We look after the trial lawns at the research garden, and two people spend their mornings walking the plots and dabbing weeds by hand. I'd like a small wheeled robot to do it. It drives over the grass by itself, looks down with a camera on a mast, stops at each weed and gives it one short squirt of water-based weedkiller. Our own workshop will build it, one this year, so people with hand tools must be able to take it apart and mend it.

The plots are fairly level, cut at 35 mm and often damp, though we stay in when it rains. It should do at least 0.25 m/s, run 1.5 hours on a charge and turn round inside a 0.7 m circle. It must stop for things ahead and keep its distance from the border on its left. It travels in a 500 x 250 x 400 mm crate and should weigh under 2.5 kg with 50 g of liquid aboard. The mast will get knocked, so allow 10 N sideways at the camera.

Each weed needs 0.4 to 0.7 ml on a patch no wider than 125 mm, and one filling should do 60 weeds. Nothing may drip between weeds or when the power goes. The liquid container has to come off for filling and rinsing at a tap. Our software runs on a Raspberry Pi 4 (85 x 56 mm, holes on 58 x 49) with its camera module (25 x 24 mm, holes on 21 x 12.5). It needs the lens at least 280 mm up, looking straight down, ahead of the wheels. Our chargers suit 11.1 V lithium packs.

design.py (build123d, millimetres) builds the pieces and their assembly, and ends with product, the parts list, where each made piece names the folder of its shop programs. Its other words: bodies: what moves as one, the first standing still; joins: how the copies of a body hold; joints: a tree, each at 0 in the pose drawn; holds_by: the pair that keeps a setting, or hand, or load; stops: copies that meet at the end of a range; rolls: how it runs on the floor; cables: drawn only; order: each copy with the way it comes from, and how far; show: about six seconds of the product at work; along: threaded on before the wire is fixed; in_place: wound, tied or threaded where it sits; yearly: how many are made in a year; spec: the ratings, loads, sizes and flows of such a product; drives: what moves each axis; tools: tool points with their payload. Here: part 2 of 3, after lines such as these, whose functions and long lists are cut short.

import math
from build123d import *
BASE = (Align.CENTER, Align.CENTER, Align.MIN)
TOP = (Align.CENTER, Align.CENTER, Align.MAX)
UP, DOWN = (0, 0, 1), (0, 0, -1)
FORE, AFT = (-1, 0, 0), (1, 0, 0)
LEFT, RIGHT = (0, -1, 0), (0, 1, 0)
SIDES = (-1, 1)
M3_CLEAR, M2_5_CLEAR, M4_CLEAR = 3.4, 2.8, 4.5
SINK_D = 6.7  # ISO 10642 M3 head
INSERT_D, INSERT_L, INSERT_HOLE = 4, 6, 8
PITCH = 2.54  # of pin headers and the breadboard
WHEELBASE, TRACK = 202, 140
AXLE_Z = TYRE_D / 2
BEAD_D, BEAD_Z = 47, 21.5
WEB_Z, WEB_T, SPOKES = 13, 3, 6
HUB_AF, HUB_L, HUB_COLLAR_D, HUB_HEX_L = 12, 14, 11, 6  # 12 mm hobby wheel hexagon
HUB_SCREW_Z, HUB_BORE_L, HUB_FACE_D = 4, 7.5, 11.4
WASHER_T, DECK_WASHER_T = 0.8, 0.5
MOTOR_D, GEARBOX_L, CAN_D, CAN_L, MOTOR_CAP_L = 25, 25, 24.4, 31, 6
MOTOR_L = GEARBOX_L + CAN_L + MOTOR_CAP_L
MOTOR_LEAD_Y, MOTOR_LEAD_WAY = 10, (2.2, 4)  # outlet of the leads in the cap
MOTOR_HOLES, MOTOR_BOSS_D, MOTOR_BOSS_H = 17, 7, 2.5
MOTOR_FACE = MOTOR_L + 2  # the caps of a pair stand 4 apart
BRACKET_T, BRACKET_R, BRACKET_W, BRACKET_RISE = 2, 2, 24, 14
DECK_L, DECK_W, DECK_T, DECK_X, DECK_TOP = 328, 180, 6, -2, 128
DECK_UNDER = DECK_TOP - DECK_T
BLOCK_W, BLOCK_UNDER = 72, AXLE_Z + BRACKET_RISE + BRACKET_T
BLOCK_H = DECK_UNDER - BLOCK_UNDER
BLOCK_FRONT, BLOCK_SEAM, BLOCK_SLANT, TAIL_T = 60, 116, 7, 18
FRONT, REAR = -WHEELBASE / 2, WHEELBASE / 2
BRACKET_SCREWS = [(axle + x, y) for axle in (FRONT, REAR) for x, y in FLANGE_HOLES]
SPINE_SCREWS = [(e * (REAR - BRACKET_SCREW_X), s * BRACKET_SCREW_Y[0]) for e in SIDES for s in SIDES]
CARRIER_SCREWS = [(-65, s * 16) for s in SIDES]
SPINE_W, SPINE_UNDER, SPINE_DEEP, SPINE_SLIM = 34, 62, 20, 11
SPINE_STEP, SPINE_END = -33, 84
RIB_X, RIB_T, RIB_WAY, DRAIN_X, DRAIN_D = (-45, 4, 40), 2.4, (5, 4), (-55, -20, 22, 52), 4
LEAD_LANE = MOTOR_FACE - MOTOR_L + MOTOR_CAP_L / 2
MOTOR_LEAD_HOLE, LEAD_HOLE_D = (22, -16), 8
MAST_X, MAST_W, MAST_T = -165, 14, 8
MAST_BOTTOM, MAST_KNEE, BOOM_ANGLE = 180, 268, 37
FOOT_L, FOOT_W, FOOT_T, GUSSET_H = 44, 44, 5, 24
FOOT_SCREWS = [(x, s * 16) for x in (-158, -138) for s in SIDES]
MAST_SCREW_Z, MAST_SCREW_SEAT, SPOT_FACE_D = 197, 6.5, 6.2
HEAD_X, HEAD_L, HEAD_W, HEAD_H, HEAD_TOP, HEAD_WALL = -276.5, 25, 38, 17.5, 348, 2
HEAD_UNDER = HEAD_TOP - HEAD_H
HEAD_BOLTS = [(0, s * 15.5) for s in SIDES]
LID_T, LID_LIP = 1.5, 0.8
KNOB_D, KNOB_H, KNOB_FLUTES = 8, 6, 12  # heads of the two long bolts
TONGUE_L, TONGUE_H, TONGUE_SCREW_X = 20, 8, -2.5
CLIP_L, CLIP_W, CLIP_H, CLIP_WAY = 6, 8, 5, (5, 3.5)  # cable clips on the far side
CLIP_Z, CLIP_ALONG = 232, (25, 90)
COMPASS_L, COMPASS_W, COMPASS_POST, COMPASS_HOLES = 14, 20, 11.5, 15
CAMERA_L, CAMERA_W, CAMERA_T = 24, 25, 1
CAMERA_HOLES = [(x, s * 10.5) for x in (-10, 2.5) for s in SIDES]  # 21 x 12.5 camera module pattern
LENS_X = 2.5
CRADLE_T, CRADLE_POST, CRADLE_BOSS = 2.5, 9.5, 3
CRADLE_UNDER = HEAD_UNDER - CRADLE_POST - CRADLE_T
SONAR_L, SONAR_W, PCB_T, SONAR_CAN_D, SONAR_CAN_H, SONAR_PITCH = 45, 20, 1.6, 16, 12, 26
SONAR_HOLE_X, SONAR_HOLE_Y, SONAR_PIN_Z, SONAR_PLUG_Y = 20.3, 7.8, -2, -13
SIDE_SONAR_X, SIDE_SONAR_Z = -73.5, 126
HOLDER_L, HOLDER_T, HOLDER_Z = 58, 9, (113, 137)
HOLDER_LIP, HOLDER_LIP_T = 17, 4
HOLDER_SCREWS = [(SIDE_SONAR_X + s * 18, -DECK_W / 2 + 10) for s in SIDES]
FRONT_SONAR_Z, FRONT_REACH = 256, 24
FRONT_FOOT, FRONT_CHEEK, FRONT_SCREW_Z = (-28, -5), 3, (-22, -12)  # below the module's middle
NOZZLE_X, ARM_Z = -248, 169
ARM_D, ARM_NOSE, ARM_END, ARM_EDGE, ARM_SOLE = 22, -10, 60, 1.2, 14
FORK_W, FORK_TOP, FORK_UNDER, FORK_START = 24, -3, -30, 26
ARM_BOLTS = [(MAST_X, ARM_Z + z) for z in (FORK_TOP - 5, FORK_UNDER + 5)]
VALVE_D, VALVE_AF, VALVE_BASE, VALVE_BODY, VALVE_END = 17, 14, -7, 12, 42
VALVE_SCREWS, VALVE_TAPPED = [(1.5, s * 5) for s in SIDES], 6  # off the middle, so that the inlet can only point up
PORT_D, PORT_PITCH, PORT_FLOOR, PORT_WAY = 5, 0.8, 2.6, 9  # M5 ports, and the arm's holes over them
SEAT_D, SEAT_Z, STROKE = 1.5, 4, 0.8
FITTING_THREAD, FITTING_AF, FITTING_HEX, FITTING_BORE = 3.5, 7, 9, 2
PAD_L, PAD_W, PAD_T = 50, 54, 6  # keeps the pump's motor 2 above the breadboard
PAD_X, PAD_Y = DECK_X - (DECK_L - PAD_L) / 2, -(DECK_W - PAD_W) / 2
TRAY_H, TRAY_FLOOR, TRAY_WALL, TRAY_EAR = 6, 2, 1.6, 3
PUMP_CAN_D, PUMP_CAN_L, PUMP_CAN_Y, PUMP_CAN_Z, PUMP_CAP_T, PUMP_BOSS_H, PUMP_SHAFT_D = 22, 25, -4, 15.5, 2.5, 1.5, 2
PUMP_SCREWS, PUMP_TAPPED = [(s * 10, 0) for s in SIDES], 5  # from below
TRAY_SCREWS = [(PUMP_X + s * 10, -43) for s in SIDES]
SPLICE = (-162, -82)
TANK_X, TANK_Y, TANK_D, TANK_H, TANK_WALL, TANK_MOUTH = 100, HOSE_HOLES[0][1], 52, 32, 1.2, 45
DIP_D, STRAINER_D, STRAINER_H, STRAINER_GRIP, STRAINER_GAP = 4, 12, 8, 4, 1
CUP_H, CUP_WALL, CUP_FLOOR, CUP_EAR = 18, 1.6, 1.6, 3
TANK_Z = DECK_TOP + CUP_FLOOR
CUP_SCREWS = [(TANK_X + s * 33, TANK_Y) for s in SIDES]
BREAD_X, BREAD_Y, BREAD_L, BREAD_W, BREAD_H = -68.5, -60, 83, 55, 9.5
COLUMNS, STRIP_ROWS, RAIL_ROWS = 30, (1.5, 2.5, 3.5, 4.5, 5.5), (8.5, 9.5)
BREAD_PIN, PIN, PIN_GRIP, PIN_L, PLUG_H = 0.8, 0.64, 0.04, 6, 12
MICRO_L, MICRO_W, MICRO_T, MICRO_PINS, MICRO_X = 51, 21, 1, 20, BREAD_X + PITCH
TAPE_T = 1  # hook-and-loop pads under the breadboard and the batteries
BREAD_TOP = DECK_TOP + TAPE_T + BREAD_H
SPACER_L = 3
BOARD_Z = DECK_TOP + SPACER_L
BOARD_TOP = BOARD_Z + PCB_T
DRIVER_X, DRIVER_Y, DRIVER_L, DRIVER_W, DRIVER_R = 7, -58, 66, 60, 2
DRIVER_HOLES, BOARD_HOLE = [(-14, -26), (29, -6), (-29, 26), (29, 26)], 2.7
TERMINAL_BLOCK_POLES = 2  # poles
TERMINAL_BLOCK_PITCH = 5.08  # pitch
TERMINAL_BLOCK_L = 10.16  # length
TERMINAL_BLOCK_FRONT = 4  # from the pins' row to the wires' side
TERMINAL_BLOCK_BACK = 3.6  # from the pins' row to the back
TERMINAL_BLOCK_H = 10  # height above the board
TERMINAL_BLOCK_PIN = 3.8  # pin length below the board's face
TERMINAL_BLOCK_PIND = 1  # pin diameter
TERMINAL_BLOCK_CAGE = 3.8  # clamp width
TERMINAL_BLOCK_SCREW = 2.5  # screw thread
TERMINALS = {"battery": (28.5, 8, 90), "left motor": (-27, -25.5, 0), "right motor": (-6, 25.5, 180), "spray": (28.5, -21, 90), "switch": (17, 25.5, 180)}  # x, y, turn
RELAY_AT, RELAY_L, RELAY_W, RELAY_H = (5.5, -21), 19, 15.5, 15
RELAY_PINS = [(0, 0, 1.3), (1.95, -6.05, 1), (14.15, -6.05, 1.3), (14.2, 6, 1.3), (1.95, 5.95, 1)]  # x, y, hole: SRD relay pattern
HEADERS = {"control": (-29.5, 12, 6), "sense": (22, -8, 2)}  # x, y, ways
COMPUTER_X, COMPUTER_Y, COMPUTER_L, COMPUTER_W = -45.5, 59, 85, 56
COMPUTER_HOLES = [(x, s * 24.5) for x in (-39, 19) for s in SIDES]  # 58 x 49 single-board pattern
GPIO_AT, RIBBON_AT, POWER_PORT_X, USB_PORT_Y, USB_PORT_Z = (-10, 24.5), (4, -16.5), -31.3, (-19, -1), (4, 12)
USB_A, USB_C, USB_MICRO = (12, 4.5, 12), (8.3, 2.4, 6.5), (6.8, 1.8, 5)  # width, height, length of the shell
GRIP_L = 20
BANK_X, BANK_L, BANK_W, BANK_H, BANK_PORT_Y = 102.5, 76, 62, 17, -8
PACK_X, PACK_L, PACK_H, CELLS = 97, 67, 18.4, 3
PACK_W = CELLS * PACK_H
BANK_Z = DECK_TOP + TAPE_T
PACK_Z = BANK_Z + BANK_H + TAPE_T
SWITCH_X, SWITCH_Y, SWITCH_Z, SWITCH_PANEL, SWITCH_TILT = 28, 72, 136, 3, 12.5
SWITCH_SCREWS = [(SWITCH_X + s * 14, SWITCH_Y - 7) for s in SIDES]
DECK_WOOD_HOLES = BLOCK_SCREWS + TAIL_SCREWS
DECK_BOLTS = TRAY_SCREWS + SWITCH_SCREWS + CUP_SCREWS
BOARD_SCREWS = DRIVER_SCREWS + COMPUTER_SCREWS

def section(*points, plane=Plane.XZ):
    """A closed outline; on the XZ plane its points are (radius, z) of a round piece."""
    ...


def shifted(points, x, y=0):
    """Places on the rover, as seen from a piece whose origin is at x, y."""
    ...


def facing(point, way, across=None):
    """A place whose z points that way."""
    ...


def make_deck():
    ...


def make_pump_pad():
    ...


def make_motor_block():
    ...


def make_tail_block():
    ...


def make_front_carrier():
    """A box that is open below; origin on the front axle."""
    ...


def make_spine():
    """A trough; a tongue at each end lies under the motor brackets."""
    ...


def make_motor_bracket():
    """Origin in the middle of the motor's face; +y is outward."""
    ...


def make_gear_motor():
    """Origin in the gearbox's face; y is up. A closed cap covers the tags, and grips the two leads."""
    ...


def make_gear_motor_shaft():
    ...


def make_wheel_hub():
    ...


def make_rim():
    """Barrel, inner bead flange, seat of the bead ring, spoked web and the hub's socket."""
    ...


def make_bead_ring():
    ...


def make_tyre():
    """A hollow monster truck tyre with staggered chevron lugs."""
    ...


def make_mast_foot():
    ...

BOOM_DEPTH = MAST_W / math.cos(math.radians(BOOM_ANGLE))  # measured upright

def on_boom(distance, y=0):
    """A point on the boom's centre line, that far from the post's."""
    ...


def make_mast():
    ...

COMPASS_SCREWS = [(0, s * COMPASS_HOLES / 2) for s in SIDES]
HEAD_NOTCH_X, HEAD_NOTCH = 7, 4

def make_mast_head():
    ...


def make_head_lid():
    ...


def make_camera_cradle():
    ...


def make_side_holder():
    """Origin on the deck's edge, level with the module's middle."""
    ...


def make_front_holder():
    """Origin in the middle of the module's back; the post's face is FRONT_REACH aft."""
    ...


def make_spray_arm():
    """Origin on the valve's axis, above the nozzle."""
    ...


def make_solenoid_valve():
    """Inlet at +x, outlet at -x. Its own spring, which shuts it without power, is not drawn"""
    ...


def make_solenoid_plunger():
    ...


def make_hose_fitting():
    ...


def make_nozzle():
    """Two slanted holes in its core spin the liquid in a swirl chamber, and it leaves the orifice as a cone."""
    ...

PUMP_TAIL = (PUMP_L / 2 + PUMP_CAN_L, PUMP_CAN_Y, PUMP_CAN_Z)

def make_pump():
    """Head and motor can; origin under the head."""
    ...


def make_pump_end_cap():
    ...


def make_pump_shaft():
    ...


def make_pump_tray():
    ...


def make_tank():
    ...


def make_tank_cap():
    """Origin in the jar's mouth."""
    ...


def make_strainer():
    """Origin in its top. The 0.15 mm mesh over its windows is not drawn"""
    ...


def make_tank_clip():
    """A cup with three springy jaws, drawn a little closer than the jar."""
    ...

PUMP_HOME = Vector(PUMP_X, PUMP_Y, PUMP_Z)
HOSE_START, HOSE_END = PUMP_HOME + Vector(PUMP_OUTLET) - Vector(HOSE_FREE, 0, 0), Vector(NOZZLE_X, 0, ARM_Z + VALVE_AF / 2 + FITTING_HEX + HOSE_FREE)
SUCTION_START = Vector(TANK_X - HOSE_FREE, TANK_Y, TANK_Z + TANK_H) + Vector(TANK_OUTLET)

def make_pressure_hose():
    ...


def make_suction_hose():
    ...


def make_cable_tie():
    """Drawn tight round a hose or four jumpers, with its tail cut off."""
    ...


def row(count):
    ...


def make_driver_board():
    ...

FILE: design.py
def make_terminal_block_housing():
    with BuildPart() as housing:
        with BuildSketch(Plane.YZ):
            Polygon((-TERMINAL_BLOCK_FRONT, 0), (-TERMINAL_BLOCK_FRONT, 6.4), (-TERMINAL_BLOCK_FRONT + 1.4, TERMINAL_BLOCK_H), (TERMINAL_BLOCK_BACK - 0.4, TERMINAL_BLOCK_H), (TERMINAL_BLOCK_BACK, 6.4), (TERMINAL_BLOCK_BACK, 0), align=None)
        extrude(amount=TERMINAL_BLOCK_L / 2, both=True)
        with GridLocations(TERMINAL_BLOCK_PITCH, 1, TERMINAL_BLOCK_POLES, 1):
            with Locations((0, -TERMINAL_BLOCK_FRONT, 1.2)):  # room for the clamp, open to the wire
                Box(TERMINAL_BLOCK_CAGE, TERMINAL_BLOCK_FRONT + 2.4, 5.2, align=(Align.CENTER, Align.MIN, Align.MIN), mode=Mode.SUBTRACT)
            with Locations((0, 0, 6)):
                Cylinder(1.9, TERMINAL_BLOCK_H, align=(Align.CENTER, Align.CENTER, Align.MIN), mode=Mode.SUBTRACT)
            Cylinder(TERMINAL_BLOCK_PIND / 2 + 0.05, 4, mode=Mode.SUBTRACT)
    return housing.part


def make_terminal_block_clamps():
    with BuildPart() as clamps:
        with GridLocations(TERMINAL_BLOCK_PITCH, 1, TERMINAL_BLOCK_POLES, 1):
            with Locations((0, 0, 1.2)):
                Box(TERMINAL_BLOCK_CAGE, 4.8, 5.2, align=(Align.CENTER, Align.CENTER, Align.MIN))
            with Locations((0, 0, 2)):  # the wire's way through
                Box(TERMINAL_BLOCK_CAGE - 1.4, 6, 3.2, align=(Align.CENTER, Align.CENTER, Align.MIN), mode=Mode.SUBTRACT)
            with Locations((0, 0, 4)):
                Cylinder(TERMINAL_BLOCK_SCREW / 2 + 0.03, 4, align=(Align.CENTER, Align.CENTER, Align.MIN), mode=Mode.SUBTRACT)
            with Locations((0, 0, -TERMINAL_BLOCK_PIN)):
                Cylinder(TERMINAL_BLOCK_PIND / 2, TERMINAL_BLOCK_PIN + 1.5, align=(Align.CENTER, Align.CENTER, Align.MIN))
    return clamps.part


def make_terminal_block_screws():
    with BuildPart() as screws:
        with GridLocations(TERMINAL_BLOCK_PITCH, 1, TERMINAL_BLOCK_POLES, 1):
            with Locations((0, 0, 4.6)):
                Cylinder(TERMINAL_BLOCK_SCREW / 2, 2, align=(Align.CENTER, Align.CENTER, Align.MIN))
            with Locations((0, 0, 6.4)):
                Cylinder(1.8, 1.8, align=(Align.CENTER, Align.CENTER, Align.MIN))
            with Locations((0, 0, 8.2)):
                Box(4, 0.6, 1.6, mode=Mode.SUBTRACT)
    return screws.part


def make_relay():
    with BuildPart() as relay:
        with Locations((8.5, 0)):
            Box(RELAY_L, RELAY_W, RELAY_H, align=BASE)
        fillet(relay.edges().group_by(Axis.Z)[-1], 0.6)
    return relay.part


def make_relay_pins():
    with BuildPart() as pins:
        for x, y, hole in RELAY_PINS:
            with Locations((x, y)):
                Cylinder(hole / 2 - 0.1, 3.5, align=TOP)
    return pins.part


def make_pin_header(ways):
    with BuildPart() as header:
        Box(ways * PITCH, PITCH, PITCH, align=BASE)
        with Locations(*[(x, 0, -3) for x in row(ways)]):
            Box(PIN, PIN, 3 + PITCH + PIN_L, align=BASE)
    return header.part


def make_socket_plug(ways):
    with BuildPart() as plug:
        Box(ways * PITCH - 0.2, PITCH - 0.1, PLUG_H, align=BASE)
        with GridLocations(PITCH, 1, ways, 1):
            Box(PIN - PIN_GRIP, PIN, PIN_L + 0.5, align=BASE, mode=Mode.SUBTRACT)
    return plug.part


COUPLING_L, WIRE_D = 28, 1.6


def make_wire_coupling():
    """Where two sets of four jumper wires are plugged together."""
    with BuildPart() as coupling:
        Box(2 * PITCH, 2 * PITCH, COUPLING_L)
        with GridLocations(2 * PITCH, 1, 2, 1):
            Box(0.6, 2 * PITCH, 0.4, mode=Mode.SUBTRACT)  # seam between pins and sockets
    return coupling.part


def make_jumper_plug():
    with BuildPart() as plug:
        Box(2.3, 2.3, PLUG_H, align=BASE)
        Box(BREAD_PIN, BREAD_PIN, PIN_L, align=TOP)
    return plug.part


def make_breadboard():
    columns = row(COLUMNS)
    strips = [(x, s * r * PITCH) for x in columns for r in STRIP_ROWS for s in SIDES]
    rails = [(x, s * r * PITCH) for n, x in enumerate(columns) if n % 6 for r in RAIL_ROWS for s in SIDES]
    socket = Box(BREAD_PIN - PIN_GRIP, BREAD_PIN, PIN_L + 0.5, align=TOP)
    with BuildPart() as board:
        Box(BREAD_L, BREAD_W, BREAD_H, align=TOP)
        Box(BREAD_L - 4, 2.5, 2.5, align=TOP, mode=Mode.SUBTRACT)
        with GridLocations(1, 14 * PITCH, 1, 2):
            Box(BREAD_L, 0.6, 0.6, align=TOP, mode=Mode.SUBTRACT)  # seams of the supply rails
        with Locations(*strips, *rails):
            add(socket, mode=Mode.SUBTRACT, clean=False)
    return board.part


def make_micro_board():
    with BuildPart() as board:
        with Locations((0, 0, PITCH)):
            Box(MICRO_L, MICRO_W, MICRO_T, align=BASE)
            with Locations(*[(x, s * 5.7) for x in (-23.5, 17) for s in SIDES]):
                Hole(1.05)
    return board.part


def make_micro_headers():
    with BuildPart() as headers:
        with GridLocations(1, 7 * PITCH, 1, 2):
            Box(MICRO_PINS * PITCH, PITCH, PITCH, align=BASE)
            with GridLocations(PITCH, 1, MICRO_PINS, 1):
                Box(BREAD_PIN, BREAD_PIN, PIN_L, align=TOP)
        with Locations((0, 0, PITCH + MICRO_T)):
            Box(7, 7, 0.9, align=BASE)  # processor
    return headers.part


MICRO_PORT = (MICRO_L / 2 + 1.3, 0, PITCH + MICRO_T + 1.3)


def make_micro_port():
    wide, high, deep = USB_MICRO
    with BuildPart() as port:
        with Locations(facing(MICRO_PORT, AFT)):
            Box(wide + 0.8, high + 0.8, deep + 0.8, align=TOP)
            Box(wide, high, deep + 0.2, align=TOP, mode=Mode.SUBTRACT)
    return port.part


def make_computer_board():
    with BuildPart() as board:
        with BuildSketch():
            RectangleRounded(COMPUTER_L, COMPUTER_W, 3)
            with Locations(*COMPUTER_HOLES):
                Circle(BOARD_HOLE / 2, mode=Mode.SUBTRACT)
        extrude(amount=-PCB_T)
    return board.part


PORT_FACE = COMPUTER_L / 2 + 2.5
POWER_PORT = (POWER_PORT_X, -COMPUTER_W / 2 - 1.2, 1.6)


def make_computer_ports():
    aft, edge = (Align.MAX, Align.CENTER, Align.MIN), (Align.CENTER, Align.MIN, Align.MIN)
    with BuildPart() as ports:
        with Locations(*[(PORT_FACE, y) for y in USB_PORT_Y]):
            Box(17.5, 13.5, 15.5, align=aft)
        with Locations(*[facing((PORT_FACE, y, z), AFT) for y in USB_PORT_Y for z in USB_PORT_Z]):
            Box(*USB_A, align=TOP, mode=Mode.SUBTRACT)
        with Locations((PORT_FACE, 17.75)):
            Box(21, 16, 13.5, align=aft)  # network
        with Locations((PORT_FACE, 17.75, 2)):
            Box(14, 11.8, 9, align=aft, mode=Mode.SUBTRACT)
        with Locations(POWER_PORT[:2]):
            Box(9, 7.4, 3.2, align=edge)
        with Locations(facing(POWER_PORT, LEFT)):
            Box(*USB_C, align=TOP, mode=Mode.SUBTRACT)
        with Locations((-16.5, POWER_PORT[1]), (-3, POWER_PORT[1])):
            Box(6.5, 7.5, 3, align=edge)  # video
        with Locations((-13, 4.5)):
            Box(15, 15, 2.4, align=BASE)  # processor
    return ports.part


def make_computer_header():
    with BuildPart() as header:
        with Locations(GPIO_AT):
            Box(20 * PITCH, 2 * PITCH, PITCH, align=BASE)
            with GridLocations(PITCH, PITCH, 20, 2):
                Box(PIN, PIN, PITCH + PIN_L, align=BASE)
        with Locations(RIBBON_AT, (-38.5, 0)):
            Box(3, 21, 5.5, align=BASE)  # ribbon sockets
        with Locations((3, 4.5)):
            Box(10, 14.5, 1, align=BASE)  # memory
    return header.part


def make_usb_plug(shell):
    wide, high, deep = shell
    with BuildPart() as plug:
        with BuildSketch():
            RectangleRounded(wide + 3, high + 3, 1.5)
        extrude(amount=GRIP_L - 5)
        with Locations((0, 0, GRIP_L - 5)):
            Cone(2.3, 1.9, 5, align=BASE)
        Box(wide, high + PIN_GRIP, deep, align=TOP)
    return plug.part


def make_camera_board():
    with BuildPart() as board:
        with BuildSketch():
            RectangleRounded(CAMERA_L, CAMERA_W, 2)
            with Locations(*CAMERA_HOLES):
                Circle(1.1, mode=Mode.SUBTRACT)
        extrude(amount=CAMERA_T)
        with Locations((CAMERA_L / 2, 0, CAMERA_T)):
            Box(5.5, 20, 2.5, align=(Align.MAX, Align.CENTER, Align.MIN))  # ribbon socket
    return board.part


def make_camera_lens():
    with BuildPart() as lens:
        with Locations((LENS_X, 0)):
            Box(10.8, 10.8, 6.5, align=TOP)
            Cylinder(3.6, 9, align=TOP)
        with Locations((LENS_X, 0, -9)):
            Cone(2.6, 1.2, 1, align=BASE, mode=Mode.SUBTRACT)
    return lens.part


def make_compass():
    with BuildPart() as compass:
        with BuildSketch():
            Rectangle(COMPASS_L, COMPASS_W)
            with Locations(*COMPASS_SCREWS):
                Circle(1.2, mode=Mode.SUBTRACT)
        extrude(amount=PCB_T)
        Box(3, 3, PCB_T + 0.9, align=BASE)
    return compass.part


def make_sonar_board():
    with BuildPart() as board:
        with BuildSketch():
            Rectangle(SONAR_L, SONAR_W)
            with GridLocations(2 * SONAR_HOLE_X, 2 * SONAR_HOLE_Y, 2, 2):
                Circle(1.1, mode=Mode.SUBTRACT)
        extrude(amount=PCB_T)
    return board.part


def make_sonar_cans():
    with BuildPart() as cans:
        with BuildSketch(Plane.XY.offset(PCB_T)):
            with GridLocations(SONAR_PITCH, 1, 2, 1):
                Circle(SONAR_CAN_D / 2)
                Circle(SONAR_CAN_D / 2 - 1.5, mode=Mode.SUBTRACT)
        extrude(amount=SONAR_CAN_H)
        fillet(cans.edges().group_by(Axis.Z)[-1], 0.6)
        with BuildSketch(Plane.XY.offset(PCB_T)):
            with Locations((0, 7.5)):
                SlotOverall(10, 3.6)  # crystal
        extrude(amount=3.4)
    return cans.part


def make_sonar_mesh():
    with BuildPart() as mesh:
        with Locations(*[(s * SONAR_PITCH / 2, 0, PCB_T) for s in SIDES]):
            Cylinder(SONAR_CAN_D / 2 - 1.5, SONAR_CAN_H - 1.2, align=BASE)
    return mesh.part


def make_sonar_pins():
    with BuildPart() as pins:
        with Locations((0, PITCH / 2 - SONAR_W / 2)):
            Box(4 * PITCH, PITCH, 3.3, align=TOP)
            with Locations(*[(x, 0, SONAR_PIN_Z) for x in row(4)]):
                Box(PIN, PITCH / 2 - SONAR_W / 2 - SONAR_PLUG_Y + PIN_L, PIN, align=(Align.CENTER, Align.MAX, Align.CENTER))
        with Locations(*[(x, 1) for x in (-12, 0, 12)]):
            Box(8.6, 4, 1.5, align=TOP)  # chips
    return pins.part


def make_power_bank():
    with BuildPart() as bank:
        with BuildSketch():
            RectangleRounded(BANK_L, BANK_W, 12)
        extrude(amount=BANK_H)
        fillet(bank.edges().filter_by(Axis.Z, reverse=True), 6)
        with BuildSketch(Plane.XY.offset(BANK_H / 2)):
            Rectangle(BANK_L + 2, BANK_W + 2)
            RectangleRounded(BANK_L - 0.8, BANK_W - 0.8, 11.6, mode=Mode.SUBTRACT)
        extrude(amount=0.25, both=True, mode=Mode.SUBTRACT)  # seam of the two shells
        with Locations(facing((-BANK_L / 2, BANK_PORT_Y, BANK_H / 2), FORE)):
            Box(*USB_A, align=TOP, mode=Mode.SUBTRACT)
        with Locations(facing((-BANK_L / 2, -BANK_PORT_Y, BANK_H / 2), FORE)):
            Box(*USB_C, align=TOP, mode=Mode.SUBTRACT)  # charging socket
    return bank.part


def make_battery_pack():
    with BuildPart() as pack:
        with BuildSketch(Plane.YZ):
            with Locations((0, PACK_H / 2)):
                SlotOverall(PACK_W, PACK_H)
        extrude(amount=PACK_L / 2, both=True)
        fillet(pack.edges().filter_by(Axis.X, reverse=True), 3)
        with BuildSketch(Plane.YZ.offset(PACK_L / 2 - 6)):
            with Locations((0, PACK_H / 2)):
                SlotOverall(PACK_W + 2, PACK_H + 2)
                SlotOverall(PACK_W - 0.6, PACK_H - 0.6, mode=Mode.SUBTRACT)
        extrude(amount=0.5, mode=Mode.SUBTRACT)  # edge of the sleeve, at the protection board
    return pack.part


PACK_PLUG = (-PACK_L / 2 - 2.5, -PACK_H, PACK_H / 2 - 1)


def make_pack_plug():
    with BuildPart() as plug:
        with Locations(PACK_PLUG):
            Box(5, 6, 8)
            with GridLocations(1, PITCH, 1, 2):
                Box(1.4, 1.4, 4, align=TOP, mode=Mode.SUBTRACT)
    return plug.part


def make_hook_and_loop(length, width):
    with BuildPart() as tape:
        Box(length, width, TAPE_T, align=BASE)
    return tape.part


def make_switch_bracket():
    """Origin on the deck, in the panel's inner face."""
    high, wide = SWITCH_Z - DECK_TOP, 38
    with BuildPart() as bracket:
        with BuildSketch():
            with Locations((0, SWITCH_PANEL)):
                RectangleRounded(wide, 16, 2, align=(Align.CENTER, Align.MAX))
            with Locations(*shifted(SWITCH_SCREWS, SWITCH_X, SWITCH_Y)):
                Circle(M3_CLEAR / 2, mode=Mode.SUBTRACT)
        extrude(amount=SWITCH_PANEL)
        with BuildSketch(Plane.XZ):
            Trapezoid(wide - 12, high + 7, 70, align=(Align.CENTER, Align.MIN))
            with Locations((0, high)):
                Circle(3.15, mode=Mode.SUBTRACT)  # M6 bush of the toggle switch
        extrude(amount=-SWITCH_PANEL)
    return bracket.part


SWITCH_PIVOT = 6.9


def make_switch_case():
    with BuildPart() as case:
        Box(13.2, 7.9, 9.7, align=TOP)
        Cylinder(3, 9, align=BASE)
        with Locations((0, 0, SWITCH_PIVOT - 2.4)):
            Cylinder(2.2, 9, align=BASE, mode=Mode.SUBTRACT)
        with Locations((-4.7, 0, -9.7), (0, 0, -9.7)):
            Box(0.8, 2, 4.2, align=TOP)
    return case.part


def make_switch_lever():
    reach = 11
    with BuildPart() as lever:
        with Locations(Location((0, 0, SWITCH_PIVOT), (0, -SWITCH_TILT, 0))):
            Sphere(2.15)
            Cone(1, 1.5, reach, align=BASE)
            with Locations((0, 0, reach)):
                Sphere(1.55)
    return lever.part


# ---------------------------------------------------------------- standard parts

PAN_HEADS = {2: (3.8, 1.66), 2.5: (4.8, 2.07), 2.9: (5.5, 2.4), 3: (5.6, 2.4)}
NUTS = {2.5: (5, 2, 2.75), 3: (5.5, 2.4, 4), 6: (10, 3, None)}  # flats, hexagon, height over the nylon ring


def shank(d, length, pointed):
    tip, cone = (0.1 * d, 0.8 * d) if pointed else (0.38 * d, 0.12 * d)
    return [(0, -length), (tip, -length), (d / 2, cone - length)]


def make_pan_screw(d, length, pointed=False):
    across, high = PAN_HEADS[d]
    with BuildPart() as screw:
        revolve(section(*shank(d, length, pointed), (d / 2, 0), (across / 2, 0), (across / 2, high), (0, high)))
        fillet(screw.edges().group_by(Axis.Z)[-1], high / 2)
        with Locations((0, 0, high)):
            Box(d, 0.2 * d, 0.55 * high, align=TOP, mode=Mode.SUBTRACT)
            Box(0.2 * d, d, 0.55 * high, align=TOP, mode=Mode.SUBTRACT)
    return screw.part


def make_wood_screw(d, length):
    with BuildPart() as screw:
        revolve(section(*shank(d, length, True), (d / 2, -d / 2), (d, 0), (0, 0)))
        Box(d, 0.2 * d, 0.4 * d, align=TOP, mode=Mode.SUBTRACT)
        Box(0.2 * d, d, 0.4 * d, align=TOP, mode=Mode.SUBTRACT)
    return screw.part


def make_socket_screw(d, length, head, key):
    """head: the outline from the shank's top round to the axis."""
    with BuildPart() as screw:
        revolve(section(*shank(d, length, False), *head))
        with BuildSketch(Plane.XY.offset(head[-1][1])):
            RegularPolygon(key / 2, 6, major_radius=False)
        extrude(amount=-0.6 * key, mode=Mode.SUBTRACT)
    return screw.part


def make_thumb_screw(d, length):
    with BuildPart() as screw:
        revolve(section(*shank(d, length, False), (d / 2, 0), (KNOB_D / 2, 0), (KNOB_D / 2, KNOB_H - 1), (KNOB_D / 2 - 1, KNOB_H), (0, KNOB_H)))
        with PolarLocations(KNOB_D / 2 + 0.1, KNOB_FLUTES):
            Cylinder(0.5, KNOB_H, align=BASE, mode=Mode.SUBTRACT)
    return screw.part


def make_nut(d):
    flats, high, ring = NUTS[d]
    with BuildPart() as nut:
        with BuildSketch():
            RegularPolygon(flats / 2, 6, major_radius=False)
        extrude(amount=high)
        if ring:
            Cylinder(0.47 * flats, ring, align=BASE)
        Hole(d / 2)
    return nut.part


def make_sleeve(bore, d, length):
    with BuildPart() as sleeve:
        Cylinder(d / 2, length, align=BASE)
        Hole(bore / 2)
    return sleeve.part


def make_insert():
    with BuildPart() as insert:
        Cylinder(INSERT_D / 2, INSERT_L, align=TOP)
        Hole(1.5)
    return insert.part


# ---------------------------------------------------------------- places


def wheel_place(x, side, out=0):
    """On a wheel's axis, that far outward from the tyre's middle; its y is up."""
    return facing((x, side * (TRACK / 2 + out), AXLE_Z), (0, side, 0), (-side, 0, 0))


def at_height(points, z, way=UP):
    return [facing((x, y, z), way) for x, y in points]


def spot(place, *local):
    """Where a point of a placed piece lies on the rover."""
    return (place * Location(local)).position


WHEELS = [(x, side) for x in (FRONT, REAR) for side in SIDES]
MOTORS = [wheel_place(x, side, MOTOR_FACE - TRACK / 2) for x, side in WHEELS]
HUBS = [wheel_place(x, side, WEB_Z - HUB_L) for x, side in WHEELS]
VALVE = facing((NOZZLE_X, 0, ARM_Z), AFT, UP)
INLET, OUTLET = (facing((NOZZLE_X, 0, ARM_Z + way[2] * VALVE_AF / 2), way) for way in (UP, DOWN))
PUMP = Location(PUMP_HOME)
PUMP_MOTOR = PUMP * facing(PUMP_TAIL, AFT)
TANK = Location((TANK_X, TANK_Y, TANK_Z))
HOSE_TIES = [facing(HOSE_START - Vector(1.6, 0, 0), FORE), facing(HOSE_END + Vector(0, 0, 1.6), UP, RIGHT)]
WIRE_TIES = [facing((-74.5, -80, 196), (-0.15, 0.5, 0.85), (-1, -0.3, 0)), facing((-49, -8, 213), (0.3, 0.94, -0.15), (-0.94, 0.3, 0))]
HEAD = Location((HEAD_X, 0, HEAD_UNDER))
CAMERA = Location((HEAD_X, 0, CRADLE_UNDER + CRADLE_T + CRADLE_BOSS))
FRONT_SONAR_X = MAST_X - MAST_W / 2 - FRONT_REACH
SONARS = [facing((SIDE_SONAR_X, -DECK_W / 2 - HOLDER_T, SIDE_SONAR_Z), LEFT, FORE), facing((FRONT_SONAR_X, 0, FRONT_SONAR_Z), FORE, LEFT)]
SONAR_SCREWS = [SONARS[0] * Location((s * SONAR_HOLE_X, s * SONAR_HOLE_Y, PCB_T)) for s in SIDES] + [SONARS[1] * Location((s * SONAR_HOLE_X, -SONAR_HOLE_Y, PCB_T)) for s in SIDES]
DRIVER = Location((DRIVER_X, DRIVER_Y, BOARD_TOP))
TERMINAL_PLACES = {name: DRIVER * Location((x, y, 0), turn) for name, (x, y, turn) in TERMINALS.items()}
TERMINAL_PLACES["splice"] = Location((*SPLICE, DECK_TOP + PAD_T), -90)
HEADER_PLACES = {name: DRIVER * Location((x, y, 0), -90) for name, (x, y, ways) in HEADERS.items()}
CONTROL_PLUG, SENSE_PLUG = (place * Location((0, 0, PITCH)) for place in HEADER_PLACES.values())
COMPUTER = Location((COMPUTER_X, COMPUTER_Y, BOARD_TOP))
MICRO = Location((MICRO_X, BREAD_Y, BREAD_TOP))
BANK, PACK = Location((BANK_X, 0, BANK_Z)), Location((PACK_X, 0, PACK_Z))
SWITCH = facing((SWITCH_X, SWITCH_Y, SWITCH_Z), RIGHT)
SONAR_PLUGS = [place * facing((0, SONAR_PLUG_Y, SONAR_PIN_Z), LEFT) for place in SONARS]
# On the computer's header: pins 1 to 9 (3.3 V, I2C, ground), 17 to 25 (3.3 V, trigger, echo, ground) and 6 to 12 (ground, serial, reset)
COMPASS_PLUG, RANGE_PLUG, DEBUG_PLUG = (COMPUTER * Location((GPIO_AT[0] + n * PITCH, GPIO_AT[1] + s * PITCH / 2, PITCH)) for n, s in ((-7.5, -1), (0.5, -1), (-6, 1)))
USB_A_PLUGS = [BANK * facing((-BANK_L / 2, BANK_PORT_Y, BANK_H / 2), FORE), COMPUTER * facing((PORT_FACE, USB_PORT_Y[0], USB_PORT_Z[0]), AFT)]
USB_C_PLUG, USB_MICRO_PLUG = COMPUTER * facing(POWER_PORT, LEFT), MICRO * facing(MICRO_PORT, AFT)
COUPLING = facing((-66, -45, 215), (0.5, 0.86, 0), UP)

# ---------------------------------------------------------------- wiring
# Rails:
#   11.1 V (12.6 full; parked at 10.2), 5 A: pack - fuse on the driver board - toggle switch - suppressor, two H-bridges and the relay
#     at most 2 x 1.94 + 0.4 + 0.17 + 0.03 = 4.5 A, at which an empty pack still gives 9.1 V; the bridges work from 6.5 V
#   5 V, 3 A: power bank - USB-C - computer - USB - microcontroller
#   3.3 V, 0.1 A: microcontroller - breadboard rails - front ultrasonic module
#   3.3 V, 0.3 A: computer - camera, compass, side ultrasonic module
# Loads and inputs:
#   four gear motors, 0.55 A rated and 0.95 A at peak torque: the two of a side in parallel on H-bridge U1 or U2 (1.94 A limit), two black leads each from a terminal block
#   pump, 0.4 A: relay K1, a yellow and a black lead from the spray terminal
#   solenoid valve, 0.17 A: the same relay, an orange and a black lead to the splice terminal, then its two blue leads
#     both bear running without end; the board cuts a pulse after 0.6 s, and its button runs them for as long as it is held
#   no encoders: heading comes from the compass, and the camera follows the weed to the nozzle
#   bridge and relay inputs: six jumpers from the microcontroller; pack voltage: two jumpers to its analogue input
#   camera: ribbon to the computer; compass: four-core lead to the computer's header
#   side ultrasonic module: four jumpers to the computer's header; front one: four jumpers to the breadboard
#   microcontroller's serial console and reset: four jumpers to the computer's header
#   the toggle switch, on two red leads from a terminal block, cuts motors, pump and valve, and leaves the computer running

INSULATION = {"black": "#18181a", "white": "#f2f2f0", "grey": "#b4b4b8", "red": "#e1282d", "orange": "#ff7d1e", "yellow": "#fad728", "green": "#3cb45a", "teal": "#14968c",
              "blue": "#2864d2", "purple": "#9664c8", "brown": "#8c5032", "mint": "#3cc878", "slate": "#6e7ca0"}


def cable(colour, start, *way, d=WIRE_D):
    """start and the last of way are (point, way out of the terminal); between them lie plain points."""
    (first, leave), (last, enter) = start, way[-1]
    points = [Vector(p) for p in (first, *way[:-1], last)]
    runs = [(b - a).normalized() for a, b in zip(points, points[1:])]
    headings = [Vector(leave), *[(a + b).normalized() for a, b in zip(runs, runs[1:])], -Vector(enter)]
    return {"d": d, "finish": f"{INSULATION[colour]} plastic", "through": [["chassis", [round(v, 2) for v in p], [round(v, 3) for v in h]] for p, h in zip(points, headings)]}


def end_at(place, point, way):
    return spot(place, *point), spot(place, *way) - place.position


def plug_end(place, ways, n):
    return end_at(place, (row(ways)[n], 0, PLUG_H), UP)


def clamp_end(name, pole):
    return end_at(TERMINAL_PLACES[name], (SIDES[pole] * TERMINAL_BLOCK_PITCH / 2, -2.4, 3.6), LEFT)


def bread_hole(column, line):
    return BREAD_X + row(COLUMNS)[column], BREAD_Y + line * PITCH


def bread_end(column, line):
    return (*bread_hole(column, line), BREAD_TOP + PLUG_H), UP


def arch(colour, a, b, top, sway=0):
    """A jumper that stands up from both its plugs."""
    start, end = Vector(a[0]), Vector(b[0])
    span = end - start
    over = [start + span * t + Vector(0, sway * rise, (top - (start.Z + span.Z * t)) * rise) for t, rise in ((0.14, 0.68), (0.5, 1), (0.86, 0.68))]
    return cable(colour, a, *over, b)


def beside(points, step, n, count=4):
    """The way of the nth wire of a bundle."""
    return [Vector(p) + Vector(step) * (n - (count - 1) / 2) for p in points]


# colour, column and line on the breadboard, top of the arch, sway
CONTROL_WIRES = [("black", 13, -5.5, 172, 6), ("green", 12, -5.5, 188, 14), ("teal", 11, -5.5, 184, 10), ("orange", 10, -5.5, 179, -6), ("red", 9, -5.5, 176, 0), ("yellow", 14, -5.5, 171, -9)]
SENSE_WIRES = [("yellow", 19, -5.5, 166, -4), ("white", 18, -5.5, 160, -8)]
DEBUG_WIRES = [("grey", 13, 5.5, 202, -6), ("green", 24, 5.5, 190, 0), ("blue", 25, 5.5, 183, 6), ("white", 15, -5.5, 196, -14)]
SIDE_SONAR_WIRES = [("orange", "yellow"), ("brown", "green"), ("yellow", "orange"), ("yellow", "white")]
FRONT_SONAR_WIRES = [("purple", 5, 8.5), ("white", 6, 5.5), ("grey", 7, 5.5), ("black", 7, 9.5)]
RAIL_WIRES = [("red", (21, -5.5), (27, -8.5), 166, -3), ("black", (23, -5.5), (29, -9.5), 163, -2), ("red", (22, -8.5), (28, 8.5), 178, 0), ("blue", (26, -9.5), (29, 9.5), 171, 0),
              ("orange", (8, -8.5), (1, 8.5), 184, 0), ("yellow", (17, -9.5), (3, 9.5), 180, -6), ("purple", (8, -5.5), (14, -9.5), 167, 0), ("brown", (18, 5.5), (26, 9.5), 168, 0)]
JUMPER_HOLES = [bread_hole(*wire[1:3]) for wire in CONTROL_WIRES + SENSE_WIRES + DEBUG_WIRES + FRONT_SONAR_WIRES] + [bread_hole(*end) for wire in RAIL_WIRES for end in wire[1:3]]
CLIP_Y = (MAST_T + CLIP_WAY[1]) / 2


def side_sonar_wires(near, far, n):
    """Two jumpers in series, from the module to the coupling and on to the computer."""
    across = SIDES[n % 2] * PITCH / 2, SIDES[n // 2] * PITCH / 2
    first, second = ([spot(tie, 0.65 * across[0], 0.65 * across[1], z) for z in (-3, 3)] for tie in WIRE_TIES)
    return [cable(near, plug_end(SONAR_PLUGS[0], 4, n), *beside([(-73, -89, 175)], (-1.8, 0, 0), n), *first, *beside([(-77, -70, 208)], (-1.8, 0, 0), n),
                  end_at(COUPLING, (*across, -COUPLING_L / 2), DOWN)),
            cable(far, end_at(COUPLING, (*across, COUPLING_L / 2), UP), *second, *beside([(-45, 28, 204), (-51, 66, 182)], (1.8, 0, 0), n), plug_end(RANGE_PLUG, 5, (0, 1, 2, 4)[n]))]


def front_sonar_wire(colour, column, line, n):
    droop = [(-207, 2, 214), (-222, 3, 199), (-212, 8, 187)] if colour == "white" else beside([(-197, 1, 208), (-195, 6, 194)], (-2, -0.8, -1), n)
    x, y = bread_hole(column, line)
    return cable(colour, plug_end(SONAR_PLUGS[1], 4, n), *droop, *beside([(-180, 14, 186), (-155, 15, 190), (-125, -8, 196)], (0, 0, -1.8), n), (x - 5, y + 6, 178), bread_end(column, line))


def motor_leads(wheel, *ways):
    """From the side's terminal block down into the spine, and along its trough to the motor's cap."""
    x, side = WHEELS[wheel]
    name, along, drop = f"{'left' if side < 0 else 'right'} motor", math.copysign(1, x), MOTOR_LEAD_HOLE[0]
    leads = []
    for pole, way in enumerate(ways):
        lane = SIDES[pole] * 0.9
        y, z = side * (LEAD_LANE + lane), AXLE_Z + MOTOR_LEAD_Y
        trough = [(drop + along * 2, y, z + 9), (drop + along * 9, y, z + 0.5), *[(rib, y, z) for rib in RIB_X[::int(along)] if along * (rib - drop) > 0], (along * SPINE_END, y, z)]
        leads.append(cable("black", clamp_end(name, pole), *[Vector(p) + Vector(along * 0.9, 0, along * 0.3) for p in way], *trough,
                           end_at(MOTORS[wheel], (along * side * 6, MOTOR_LEAD_Y, MOTOR_CAP_L / 2 - MOTOR_L + lane), (along * side, 0, 0))))
    return leads


LEFT_MOTOR_WAYS = [[(-23, -95, 130), (-29, -92, 113), (-18, -72, 111), (-3, -55, 111), (7, -38, 101), (18, -17, 87)],
                   [(-19, -95, 130), (-25, -93, 115), (-13, -66, 116), (4, -56, 117), (21, -46, 117), (27, -30, 106), (24, -12, 88)]]
RIGHT_MOTOR_WAYS = [beside([(3, -20, 138), (14, -16, 140), (*MOTOR_LEAD_HOLE, 130), (*MOTOR_LEAD_HOLE, 118), (21, -6, 101), (22, 3, 87)], (0, 2, 2), n, 2) for n in range(2)]


def usb_end(place):
    return end_at(place, (0, 0, GRIP_L), UP)


def under_boom(distance, y=0):
    return Vector(on_boom(distance, y)) - Vector(0, 0, BOOM_DEPTH / 2 + 1)


CABLES = [
    *[arch(colour, bread_end(*hole), plug_end(CONTROL_PLUG, 6, n), top, sway) for n, (colour, *hole, top, sway) in enumerate(CONTROL_WIRES)],
    *[arch(colour, bread_end(*hole), plug_end(SENSE_PLUG, 2, n), top, sway) for n, (colour, *hole, top, sway) in enumerate(SENSE_WIRES)],
    *[arch(colour, bread_end(*hole), plug_end(DEBUG_PLUG, 4, n), top, sway) for n, (colour, *hole, top, sway) in enumerate(DEBUG_WIRES)],
    *[arch(colour, bread_end(*a), bread_end(*b), top, sway) for colour, a, b, top, sway in RAIL_WIRES],
    *[wire for n, colours in enumerate(SIDE_SONAR_WIRES) for wire in side_sonar_wires(*colours, n)],
    *[front_sonar_wire(*wire, n) for n, wire in enumerate(FRONT_SONAR_WIRES)],
    *[lead for wheel, (x, side) in enumerate(WHEELS) for lead in motor_leads(wheel, *(LEFT_MOTOR_WAYS if side < 0 else RIGHT_MOTOR_WAYS))],
    # pump and valve
    *[cable(colour, end_at(PUMP_MOTOR, (SIDES[n], PUMP_CAN_D / 2 - 0.2, 3 - PUMP_CAN_L), (0, 1, 0.8)),
            *beside([(-103, -71, 174), (-78, -70, 182), (-50, -72, 172), (-15, -74, 160), (20, -75, 156), (43, -77, 150), (48, -79, 140)], (0, 2, 0), n, 2), clamp_end("spray", n))
      for n, colour in enumerate(("black", "yellow"))],
    cable("orange", clamp_end("spray", 1), (46, -75, 139), (42, -68, 151), (10, -70, 156), (-25, -68, 160), (-70, -56, 163), (-105, -48, 172), (-128, -47, 188), (-155, -56, 201),
          (-180, -66, 196), (-194, -75, 185), (-198, -80, 167), (-188, -84, 150), (-175, -84.5, 140), clamp_end("splice", 1)),
    cable("black", clamp_end("spray", 0), (50, -79, 137), (54, -58, 150), (44, -36, 158), (20, -24, 149), (-30, -20, 131), (-60, -21, 130), (-100, -26, 130), (-140, -29, 131),
          (-166, -33, 134), (-177, -58, 137), (-174, -76, 137.6), clamp_end("splice", 0)),
    *[cable("blue", end_at(VALVE, (4, s * 2, VALVE_END), AFT), *beside([(-188, -1, 173)], (0, 3, 0), n, 2), *beside([(-181, -9, 176), (-181, -24, 170)], (2, 0, 2), n, 2),
            *beside([(-180, -50, 148), (-177, -74, 141)], (2, 0, 2), n, 2), clamp_end("splice", n))
      for n, s in enumerate(SIDES)],
    # pack, switch and charging plug
    cable("red", end_at(PACK, (PACK_L / 2, 9, PACK_H / 2), AFT), (141, 14, 156), (147, 24, 146), (141, 31, 133), (120, 31, 129.2), (100, 31, 129.2), (72, 31, 129.2), (55, 22, 133), (54, 4, 145),
          (56, -20, 146), (52, -42, 138), clamp_end("battery", 1), d=2),
    *[cable("red", end_at(SWITCH, (-4.7 * n, 0, -13.9), DOWN), *beside([(26, 51, 139), (26, 42, 149), (27, 20, 154), (26, -2, 153)], (-4, 0, 0), n, 2),
            *beside([(25, -17, 146)], (-4, 0, 0), n, 2), clamp_end("switch", n), d=2) for n in range(2)],
    cable("mint", end_at(PACK, (PACK_L / 2, -9, PACK_H / 2), AFT), (143, -14, 149), (157, -20, 144), (156, -30, 136), (142, -42, 131), (100, -48, 129.5), (66, -53, 130),
          (50, -53, 134), clamp_end("battery", 0), d=2),
    *[cable("red", end_at(PACK, (PACK_L / 2 - 10, s * 3 - 14, PACK_H), (-1, 0, 1)), (101, s * 3 - 15, 171 + s), (80, s * 2 - 17, 168), (65, s * PITCH / 2 + PACK_PLUG[1], 168),
            end_at(PACK, (PACK_PLUG[0], PACK_PLUG[1] + s * PITCH / 2, PACK_PLUG[2] + 4), UP), d=1.8) for s in SIDES],
    # USB, camera ribbon and compass lead; the 16 mm ribbon, taped under the boom, is drawn by its thickness
    cable("white", usb_end(USB_A_PLUGS[0]), (25, -6, 135), (-10, -9, 131), (-55, -10, 131), (-72, -4, 133), usb_end(USB_C_PLUG), d=3),
    cable("blue", usb_end(USB_A_PLUGS[1]), (33, 35, 138), (39, 18, 141), (33, -8, 147), (14, -38, 151), (-4, -56, 147), usb_end(USB_MICRO_PLUG), d=3),
    cable("grey", end_at(CAMERA, (CAMERA_L / 2, 0, CAMERA_T + 1.2), AFT), under_boom(110), under_boom(80), under_boom(45), under_boom(22, 9), (-168, 15, 238), (-152, 20, 210),
          (-133, 25, 206), (-105, 35, 190), (-60, 42, 170), end_at(COMPUTER, (*RIBBON_AT, 5.5), UP), d=0.5),
    cable("slate", end_at(HEAD, (5, 3, COMPASS_POST + PCB_T), (0.2, 1, 0.6)), spot(HEAD, HEAD_NOTCH_X, 11, HEAD_H - 2), spot(HEAD, HEAD_NOTCH_X, HEAD_W / 2 + 2, HEAD_H - 2),
          (-262, 26, 340), (-254, 13, 331), *[on_boom(clip - s * CLIP_L, CLIP_Y) for clip in reversed(CLIP_ALONG) for s in SIDES], (MAST_X, CLIP_Y, 252), (MAST_X, CLIP_Y, CLIP_Z + CLIP_L),
          (MAST_X, CLIP_Y, CLIP_Z - 4), (-160, 13, 215), (-146, 24, 205), (-126, 36, 203), (-100, 58, 192), (-80, 78, 170), end_at(COMPASS_PLUG, (0, 0, PLUG_H), UP), d=2.5),
]

# ---------------------------------------------------------------- product


def copies(name, *numbers):
    return [f"{name}-{n}" for n in numbers]


def every(name, count):
    return copies(name, *range(1, count + 1))


def made(folder, material, finish, **more):
    return {"folder": folder, "material": material, "finish": finish, **more}


def unit(name, material, finish, grams, **more):
    return {"bought": name, "material": material, "finish": finish, "grams": grams, **more}


def standard(name, finish="stainless steel"):
    return {"bought": name, "finish": finish}


def thread(male, d, pitch, start, end):
    return {"male": male, "d": d, "pitch": pitch, "from": list(start), "to": list(end)}


def put(what, way, travel=40):
    return {"put": [what] if isinstance(what, str) else what, "from": list(way), "travel": travel}


def group(name, first, *steps):
    return {"group": name, "steps": [{"put": [first] if isinstance(first, str) else first}, *steps]}

ORANGE, BLACK, CREAM, BLUE = "#ff4a10 plastic", "#161618 plastic", "#e6e0c4 plastic", "#1464d2 plastic"
GEAR_MOTOR = "gear motor 25 x 56 mm, 12 V, 170:1, 57 rpm, 0.4 N m at 0.55 A, with end cap, leads and suppression capacitors"
PUMP_UNIT = "self-priming diaphragm pump with DC motor, 12 V 5 W, 0.5 l/min, 2.8 bar, EPDM, with leads and suppression capacitor"
VALVE_UNIT = "miniature solenoid valve 2/2, normally closed, 12 V 2 W continuous, M5 ports, orifice 1.5, 6 bar, EPDM seal"
SONAR = "ultrasonic range module HC-SR04P, 3.3 V"
TERMINAL = "terminal block, 2 poles, pcb 5.08 mm, 2.5 mm2, 300 V, 10 A"
RELAY = "relay SRD, coil 12 V, 10 A"
COMPUTER_UNIT = "single-board computer Raspberry Pi 4, 5 V 3 A"
MICRO_UNIT = "microcontroller module Raspberry Pi Pico H, 5 V"
CAMERA_UNIT = "camera module 3, 12 megapixel"
PACK_UNIT = "lithium-ion battery pack 3 x 18650, 11.1 V 2.6 Ah, with balancing protection board and thermistor"
SWITCH_UNIT = "toggle switch M6, on-off, SPST, 6 A"
PORT_STUD = thread(True, PORT_D, PORT_PITCH, (0, 0, -FITTING_THREAD), (0, 0, 0))
WHEEL_NAMES = [f"{side} {end}" for end in ("front", "rear") for side in ("left", "right")]
PUMP_PARTS = ["Pump-1", "Pump end cap-1", "Pump shaft-1"]
SONAR_PARTS = ("Sonar board", "Sonar cans", "Sonar mesh", "Sonar pins")
TERMINAL_PARTS = ("Terminal block", "Terminal clamps", "Terminal screws")
COMPUTER_PARTS = ["Computer board-1", "Computer ports-1", "Computer header-1"]
MICRO_PARTS = ["Microcontroller board-1", "Microcontroller headers-1", "Microcontroller port-1"]


def wheel_steps(n):
    """The nth wheel, built aside and put on."""
    out = (0, WHEELS[n - 1][1], 0)
    return [group(f"wheel {n}", f"Rim-{n}", put(f"Tyre-{n}", out, 70), put(f"Bead ring-{n}", out)), put(f"@wheel {n}", out, 70),
            put(f"Wheel washer-{n}", out), put(f"Wheel screw-{n}", out)]


FLANGE_SCREWS = [place for place in BRACKET_SCREWS if place not in SPINE_SCREWS]


def drive_steps(n):
    """The nth motor on its bracket, built aside and screwed on."""
    axle, side = WHEELS[n - 1]
    out, inward = (0, side, 0), (0, -side, 0)
    screws = [k for k, (x, y) in enumerate(FLANGE_SCREWS, 1) if x * axle > 0 and y * side > 0]
    return [group(f"drive {n}", f"Motor bracket-{n}", put([f"Gear motor-{n}", f"Gear motor shaft-{n}"], inward, 80), put(copies("Motor screw", 2 * n - 1, 2 * n), out),
                  put(f"Wheel hub-{n}", out), put(f"Hub set screw-{n}", UP)), put(f"@drive {n}", DOWN, 60), put(copies("Bracket screw", *screws), DOWN)]


def spraying(pulse):
    return [{"move": {"spray": STROKE}, "seconds": 0.1}, {"move": {"pump": 3600 * pulse}, "seconds": 0.3, "steady": True}, {"move": {"spray": 0}, "seconds": 0.1}]


if __name__ == "__main__":
    deck, pump_pad, motor_block, tail_block = make_deck(), make_pump_pad(), make_motor_block(), make_tail_block()
    front_carrier, spine, motor_bracket = make_front_carrier(), make_spine(), make_motor_bracket()
    gear_motor, gear_motor_shaft, wheel_hub = make_gear_motor(), make_gear_motor_shaft(), make_wheel_hub()
    rim, tyre, bead_ring, insert, cable_tie = make_rim(), make_tyre(), make_bead_ring(), make_insert(), make_cable_tie()
    sonar_board, sonar_cans, sonar_mesh, sonar_pins = make_sonar_board(), make_sonar_cans(), make_sonar_mesh(), make_sonar_pins()
    terminal_housing, terminal_clamps, terminal_screws = make_terminal_block_housing(), make_terminal_block_clamps(), make_terminal_block_screws()
    jumper_plug, socket_plug, header_plug, usb_a_plug = make_jumper_plug(), make_socket_plug(4), make_socket_plug(5), make_usb_plug(USB_A)
    m3x5, m3x16, m3x25, m3x30 = (make_pan_screw(3, length) for length in (5, 16, 25, 30))
    st2_9x9_5, st2_9x16, st2_9x25 = (make_pan_screw(2.9, length, True) for length in (9.5, 16, 25))
    st2x6, st2_5x10, wood_screw = make_pan_screw(2, 6, True), make_pan_screw(2.5, 10, True), make_wood_screw(3, 20)
    sunk_m3x8, sunk_m3x12 = (make_socket_screw(3, length, [(1.5, -1.86), (SINK_D / 2, 0), (0, 0)], 2) for length in (8, 12))
    head_bolt = make_thumb_screw(2.5, 40)
    wheel_screw = make_socket_screw(4, 10, [(2, 0), (3.8, 0), (3.8, 0.4), (3.1, 1.4), (1.7, 2.2), (0, 2.2)], 2.5)
    set_screw = make_socket_screw(3, 4, [(1.5, 0), (0, 0)], 1.5)
    m2_5_nut, m3_nut = make_nut(2.5), make_nut(3)
    wheel_washer, deck_washer, board_spacer = make_sleeve(4.3, 9, WASHER_T), make_sleeve(3.2, 7, DECK_WASHER_T), make_sleeve(2.7, 5, SPACER_L)
    web = WEB_Z + WEB_T
    assembly = Compound(children=[
        Location((DECK_X, 0, DECK_TOP)) * deck,  # Deck-1
        Location((BLOCK_SEAM, 0, BLOCK_UNDER + BLOCK_H / 2)) * motor_block,  # Motor block-1
        Location((BLOCK_SEAM, 0, BLOCK_UNDER + BLOCK_H / 2)) * tail_block,  # Tail block-1
        *[place * wood_screw for place in at_height(DECK_WOOD_HOLES, DECK_TOP)],  # Block screw
        Location((FRONT, 0, AXLE_Z)) * front_carrier,  # Front carrier-1
        *[place * insert for place in at_height(FOOT_SCREWS + CARRIER_SCREWS, DECK_UNDER)],  # Insert
        *[place * sunk_m3x12 for place in at_height(CARRIER_SCREWS, DECK_TOP)],  # Deck screw
        Location((0, 0, SPINE_UNDER)) * spine,  # Spine-1
        *[place * st2_9x25 for place in at_height(SPINE_SCREWS, SPINE_UNDER, DOWN)],  # Spine screw
        *[Location((x, side * MOTOR_FACE, AXLE_Z), 90 - 90 * side) * motor_bracket for x, side in WHEELS],  # Motor bracket
        *[place * st2_9x16 for place in at_height(FLANGE_SCREWS, BLOCK_UNDER - BRACKET_T, DOWN)],  # Bracket screw
        *[place * gear_motor for place in MOTORS],  # Gear motor
        *[place * gear_motor_shaft for place in MOTORS],  # Gear motor shaft
        *[place * Location((s * MOTOR_HOLES / 2, 0, BRACKET_T)) * m3x5 for place in MOTORS for s in SIDES],  # Motor screw
        *[place * wheel_hub for place in HUBS],  # Wheel hub
        *[place * facing((0, HUB_COLLAR_D / 2, HUB_SCREW_Z), RIGHT) * set_screw for place in HUBS],  # Hub set screw
        *[wheel_place(x, side) * rim for x, side in WHEELS],  # Rim
        *[facing((x, side * TRACK / 2, AXLE_Z), RIGHT) * tyre for x, side in WHEELS],  # Tyre
        *[wheel_place(x, side, BEAD_Z) * bead_ring for x, side in WHEELS],  # Bead ring
        *[wheel_place(x, side, web) * wheel_washer for x, side in WHEELS],  # Wheel washer
        *[wheel_place(x, side, web + WASHER_T) * wheel_screw for x, side in WHEELS],  # Wheel screw
        Location((MAST_X, 0, DECK_TOP)) * make_mast_foot(),  # Mast foot-1
        *[place * m3x16 for place in at_height(FOOT_SCREWS, DECK_TOP + FOOT_T)],  # Mast foot screw
        Location((MAST_X, 0, MAST_BOTTOM)) * make_mast(),  # Mast-1
        facing((MAST_X, MAST_SCREW_SEAT, MAST_SCREW_Z), RIGHT) * st2_9x9_5,  # Mast screw-1
        HEAD * make_mast_head(),  # Mast head-1
        HEAD * facing((TONGUE_SCREW_X, 0, 0), DOWN) * st2_9x9_5,  # Mast screw-2
        HEAD * Location((0, 0, HEAD_H)) * make_head_lid(),  # Head lid-1
        HEAD * Location((0, 0, COMPASS_POST)) * make_compass(),  # Compass-1
        *[HEAD * place * st2x6 for place in at_height(COMPASS_SCREWS, COMPASS_POST + PCB_T)],  # Compass screw
        Location((HEAD_X, 0, CRADLE_UNDER)) * make_camera_cradle(),  # Camera cradle-1
        CAMERA * make_camera_board(),  # Camera board-1
        CAMERA * make_camera_lens(),  # Camera lens-1
        *[CAMERA * place * st2x6 for place in at_height(CAMERA_HOLES, CAMERA_T)],  # Camera screw
        *[HEAD * place * head_bolt for place in at_height(HEAD_BOLTS, HEAD_H + LID_T)],  # Head bolt
        *[HEAD * place * m2_5_nut for place in at_height(HEAD_BOLTS, CRADLE_UNDER - HEAD_UNDER, DOWN)],  # Head nut
        Location((SIDE_SONAR_X, -DECK_W / 2, SIDE_SONAR_Z)) * make_side_holder(),  # Side holder-1
        *[place * st2_9x9_5 for place in at_height(HOLDER_SCREWS, DECK_UNDER - HOLDER_LIP_T, DOWN)],  # Side holder screw
        Location((FRONT_SONAR_X, 0, FRONT_SONAR_Z)) * make_front_holder(),  # Front holder-1
        *[facing((MAST_X - MAST_W / 2 - FRONT_CHEEK, 0, FRONT_SONAR_Z + z), FORE) * st2_9x9_5 for z in FRONT_SCREW_Z],  # Front holder screw
        *[place * sonar_board for place in SONARS],  # Sonar board
        *[place * sonar_cans for place in SONARS],  # Sonar cans
        *[place * sonar_mesh for place in SONARS],  # Sonar mesh
        *[place * sonar_pins for place in SONARS],  # Sonar pins
        *[place * st2x6 for place in SONAR_SCREWS],  # Sonar screw
        Location((NOZZLE_X, 0, ARM_Z)) * make_spray_arm(),  # Spray arm-1
        *[facing((x, FORK_W / 2, z), RIGHT) * m3x30 for x, z in ARM_BOLTS],  # Arm bolt
        *[facing((x, -FORK_W / 2, z), LEFT) * m3_nut for x, z in ARM_BOLTS],  # Arm nut
        VALVE * make_solenoid_valve(),  # Solenoid valve-1
        VALVE * make_solenoid_plunger(),  # Solenoid plunger-1
        *[VALVE * place * sunk_m3x8 for place in at_height(VALVE_SCREWS, ARM_NOSE, DOWN)],  # Valve screw
        INLET * make_hose_fitting(),  # Hose fitting-1
        OUTLET * make_nozzle(),  # Nozzle-1
        Location(HOSE_START) * make_pressure_hose(),  # Pressure hose-1
        Location(SUCTION_START) * make_suction_hose(),  # Suction hose-1
        *[place * cable_tie for place in HOSE_TIES + WIRE_TIES],  # Cable tie
        Location((PAD_X, PAD_Y, DECK_TOP + PAD_T)) * pump_pad,  # Pump pad-1
        PUMP * Location((0, 0, -TRAY_FLOOR)) * make_pump_tray(),  # Pump tray-1
        *[place * m3x25 for place in at_height(TRAY_SCREWS, DECK_TOP + PAD_T + TRAY_EAR)],  # Tray screw
        *[place * deck_washer for place in at_height(DECK_BOLTS, DECK_UNDER, DOWN)],  # Deck washer
        *[place * m3_nut for place in at_height(DECK_BOLTS, DECK_UNDER - DECK_WASHER_T, DOWN)],  # Deck nut
        PUMP * make_pump(),  # Pump-1
        PUMP_MOTOR * make_pump_end_cap(),  # Pump end cap-1
        PUMP_MOTOR * make_pump_shaft(),  # Pump shaft-1
        *[PUMP * place * m3x5 for place in at_height(PUMP_SCREWS, -TRAY_FLOOR, DOWN)],  # Pump screw
        TANK * Location((0, 0, -CUP_FLOOR)) * make_tank_clip(),  # Tank clip-1
        *[place * m3x16 for place in at_height(CUP_SCREWS, DECK_TOP + CUP_EAR)],  # Tank clip screw
        TANK * make_tank(),  # Tank-1
        TANK * Location((0, 0, TANK_H)) * make_tank_cap(),  # Tank cap-1
        TANK * Location((0, 0, TANK_WALL + STRAINER_GAP + STRAINER_H)) * make_strainer(),  # Strainer-1
        *[place * board_spacer for place in at_height(BOARD_SCREWS, DECK_TOP)],  # Board spacer
        *[place * st2_5x10 for place in at_height(BOARD_SCREWS, BOARD_TOP)],  # Board screw
        Location((DRIVER_X, DRIVER_Y, BOARD_Z)) * make_driver_board(),  # Driver board-1
        *[place * terminal_housing for place in TERMINAL_PLACES.values()],  # Terminal block
        *[place * terminal_clamps for place in TERMINAL_PLACES.values()],  # Terminal clamps
        *[place * terminal_screws for place in TERMINAL_PLACES.values()],  # Terminal screws
        DRIVER * Location(RELAY_AT) * make_relay(),  # Relay-1
        DRIVER * Location(RELAY_AT) * make_relay_pins(),  # Relay pins-1
        HEADER_PLACES["control"] * make_pin_header(6),  # Control header-1
        HEADER_PLACES["sense"] * make_pin_header(2),  # Sense header-1
        CONTROL_PLUG * make_socket_plug(6),  # Control plug-1
        SENSE_PLUG * make_socket_plug(2),  # Sense plug-1
        COMPUTER * make_computer_board(),  # Computer board-1
        COMPUTER * make_computer_ports(),  # Computer ports-1
        COMPUTER * make_computer_header(),  # Computer header-1
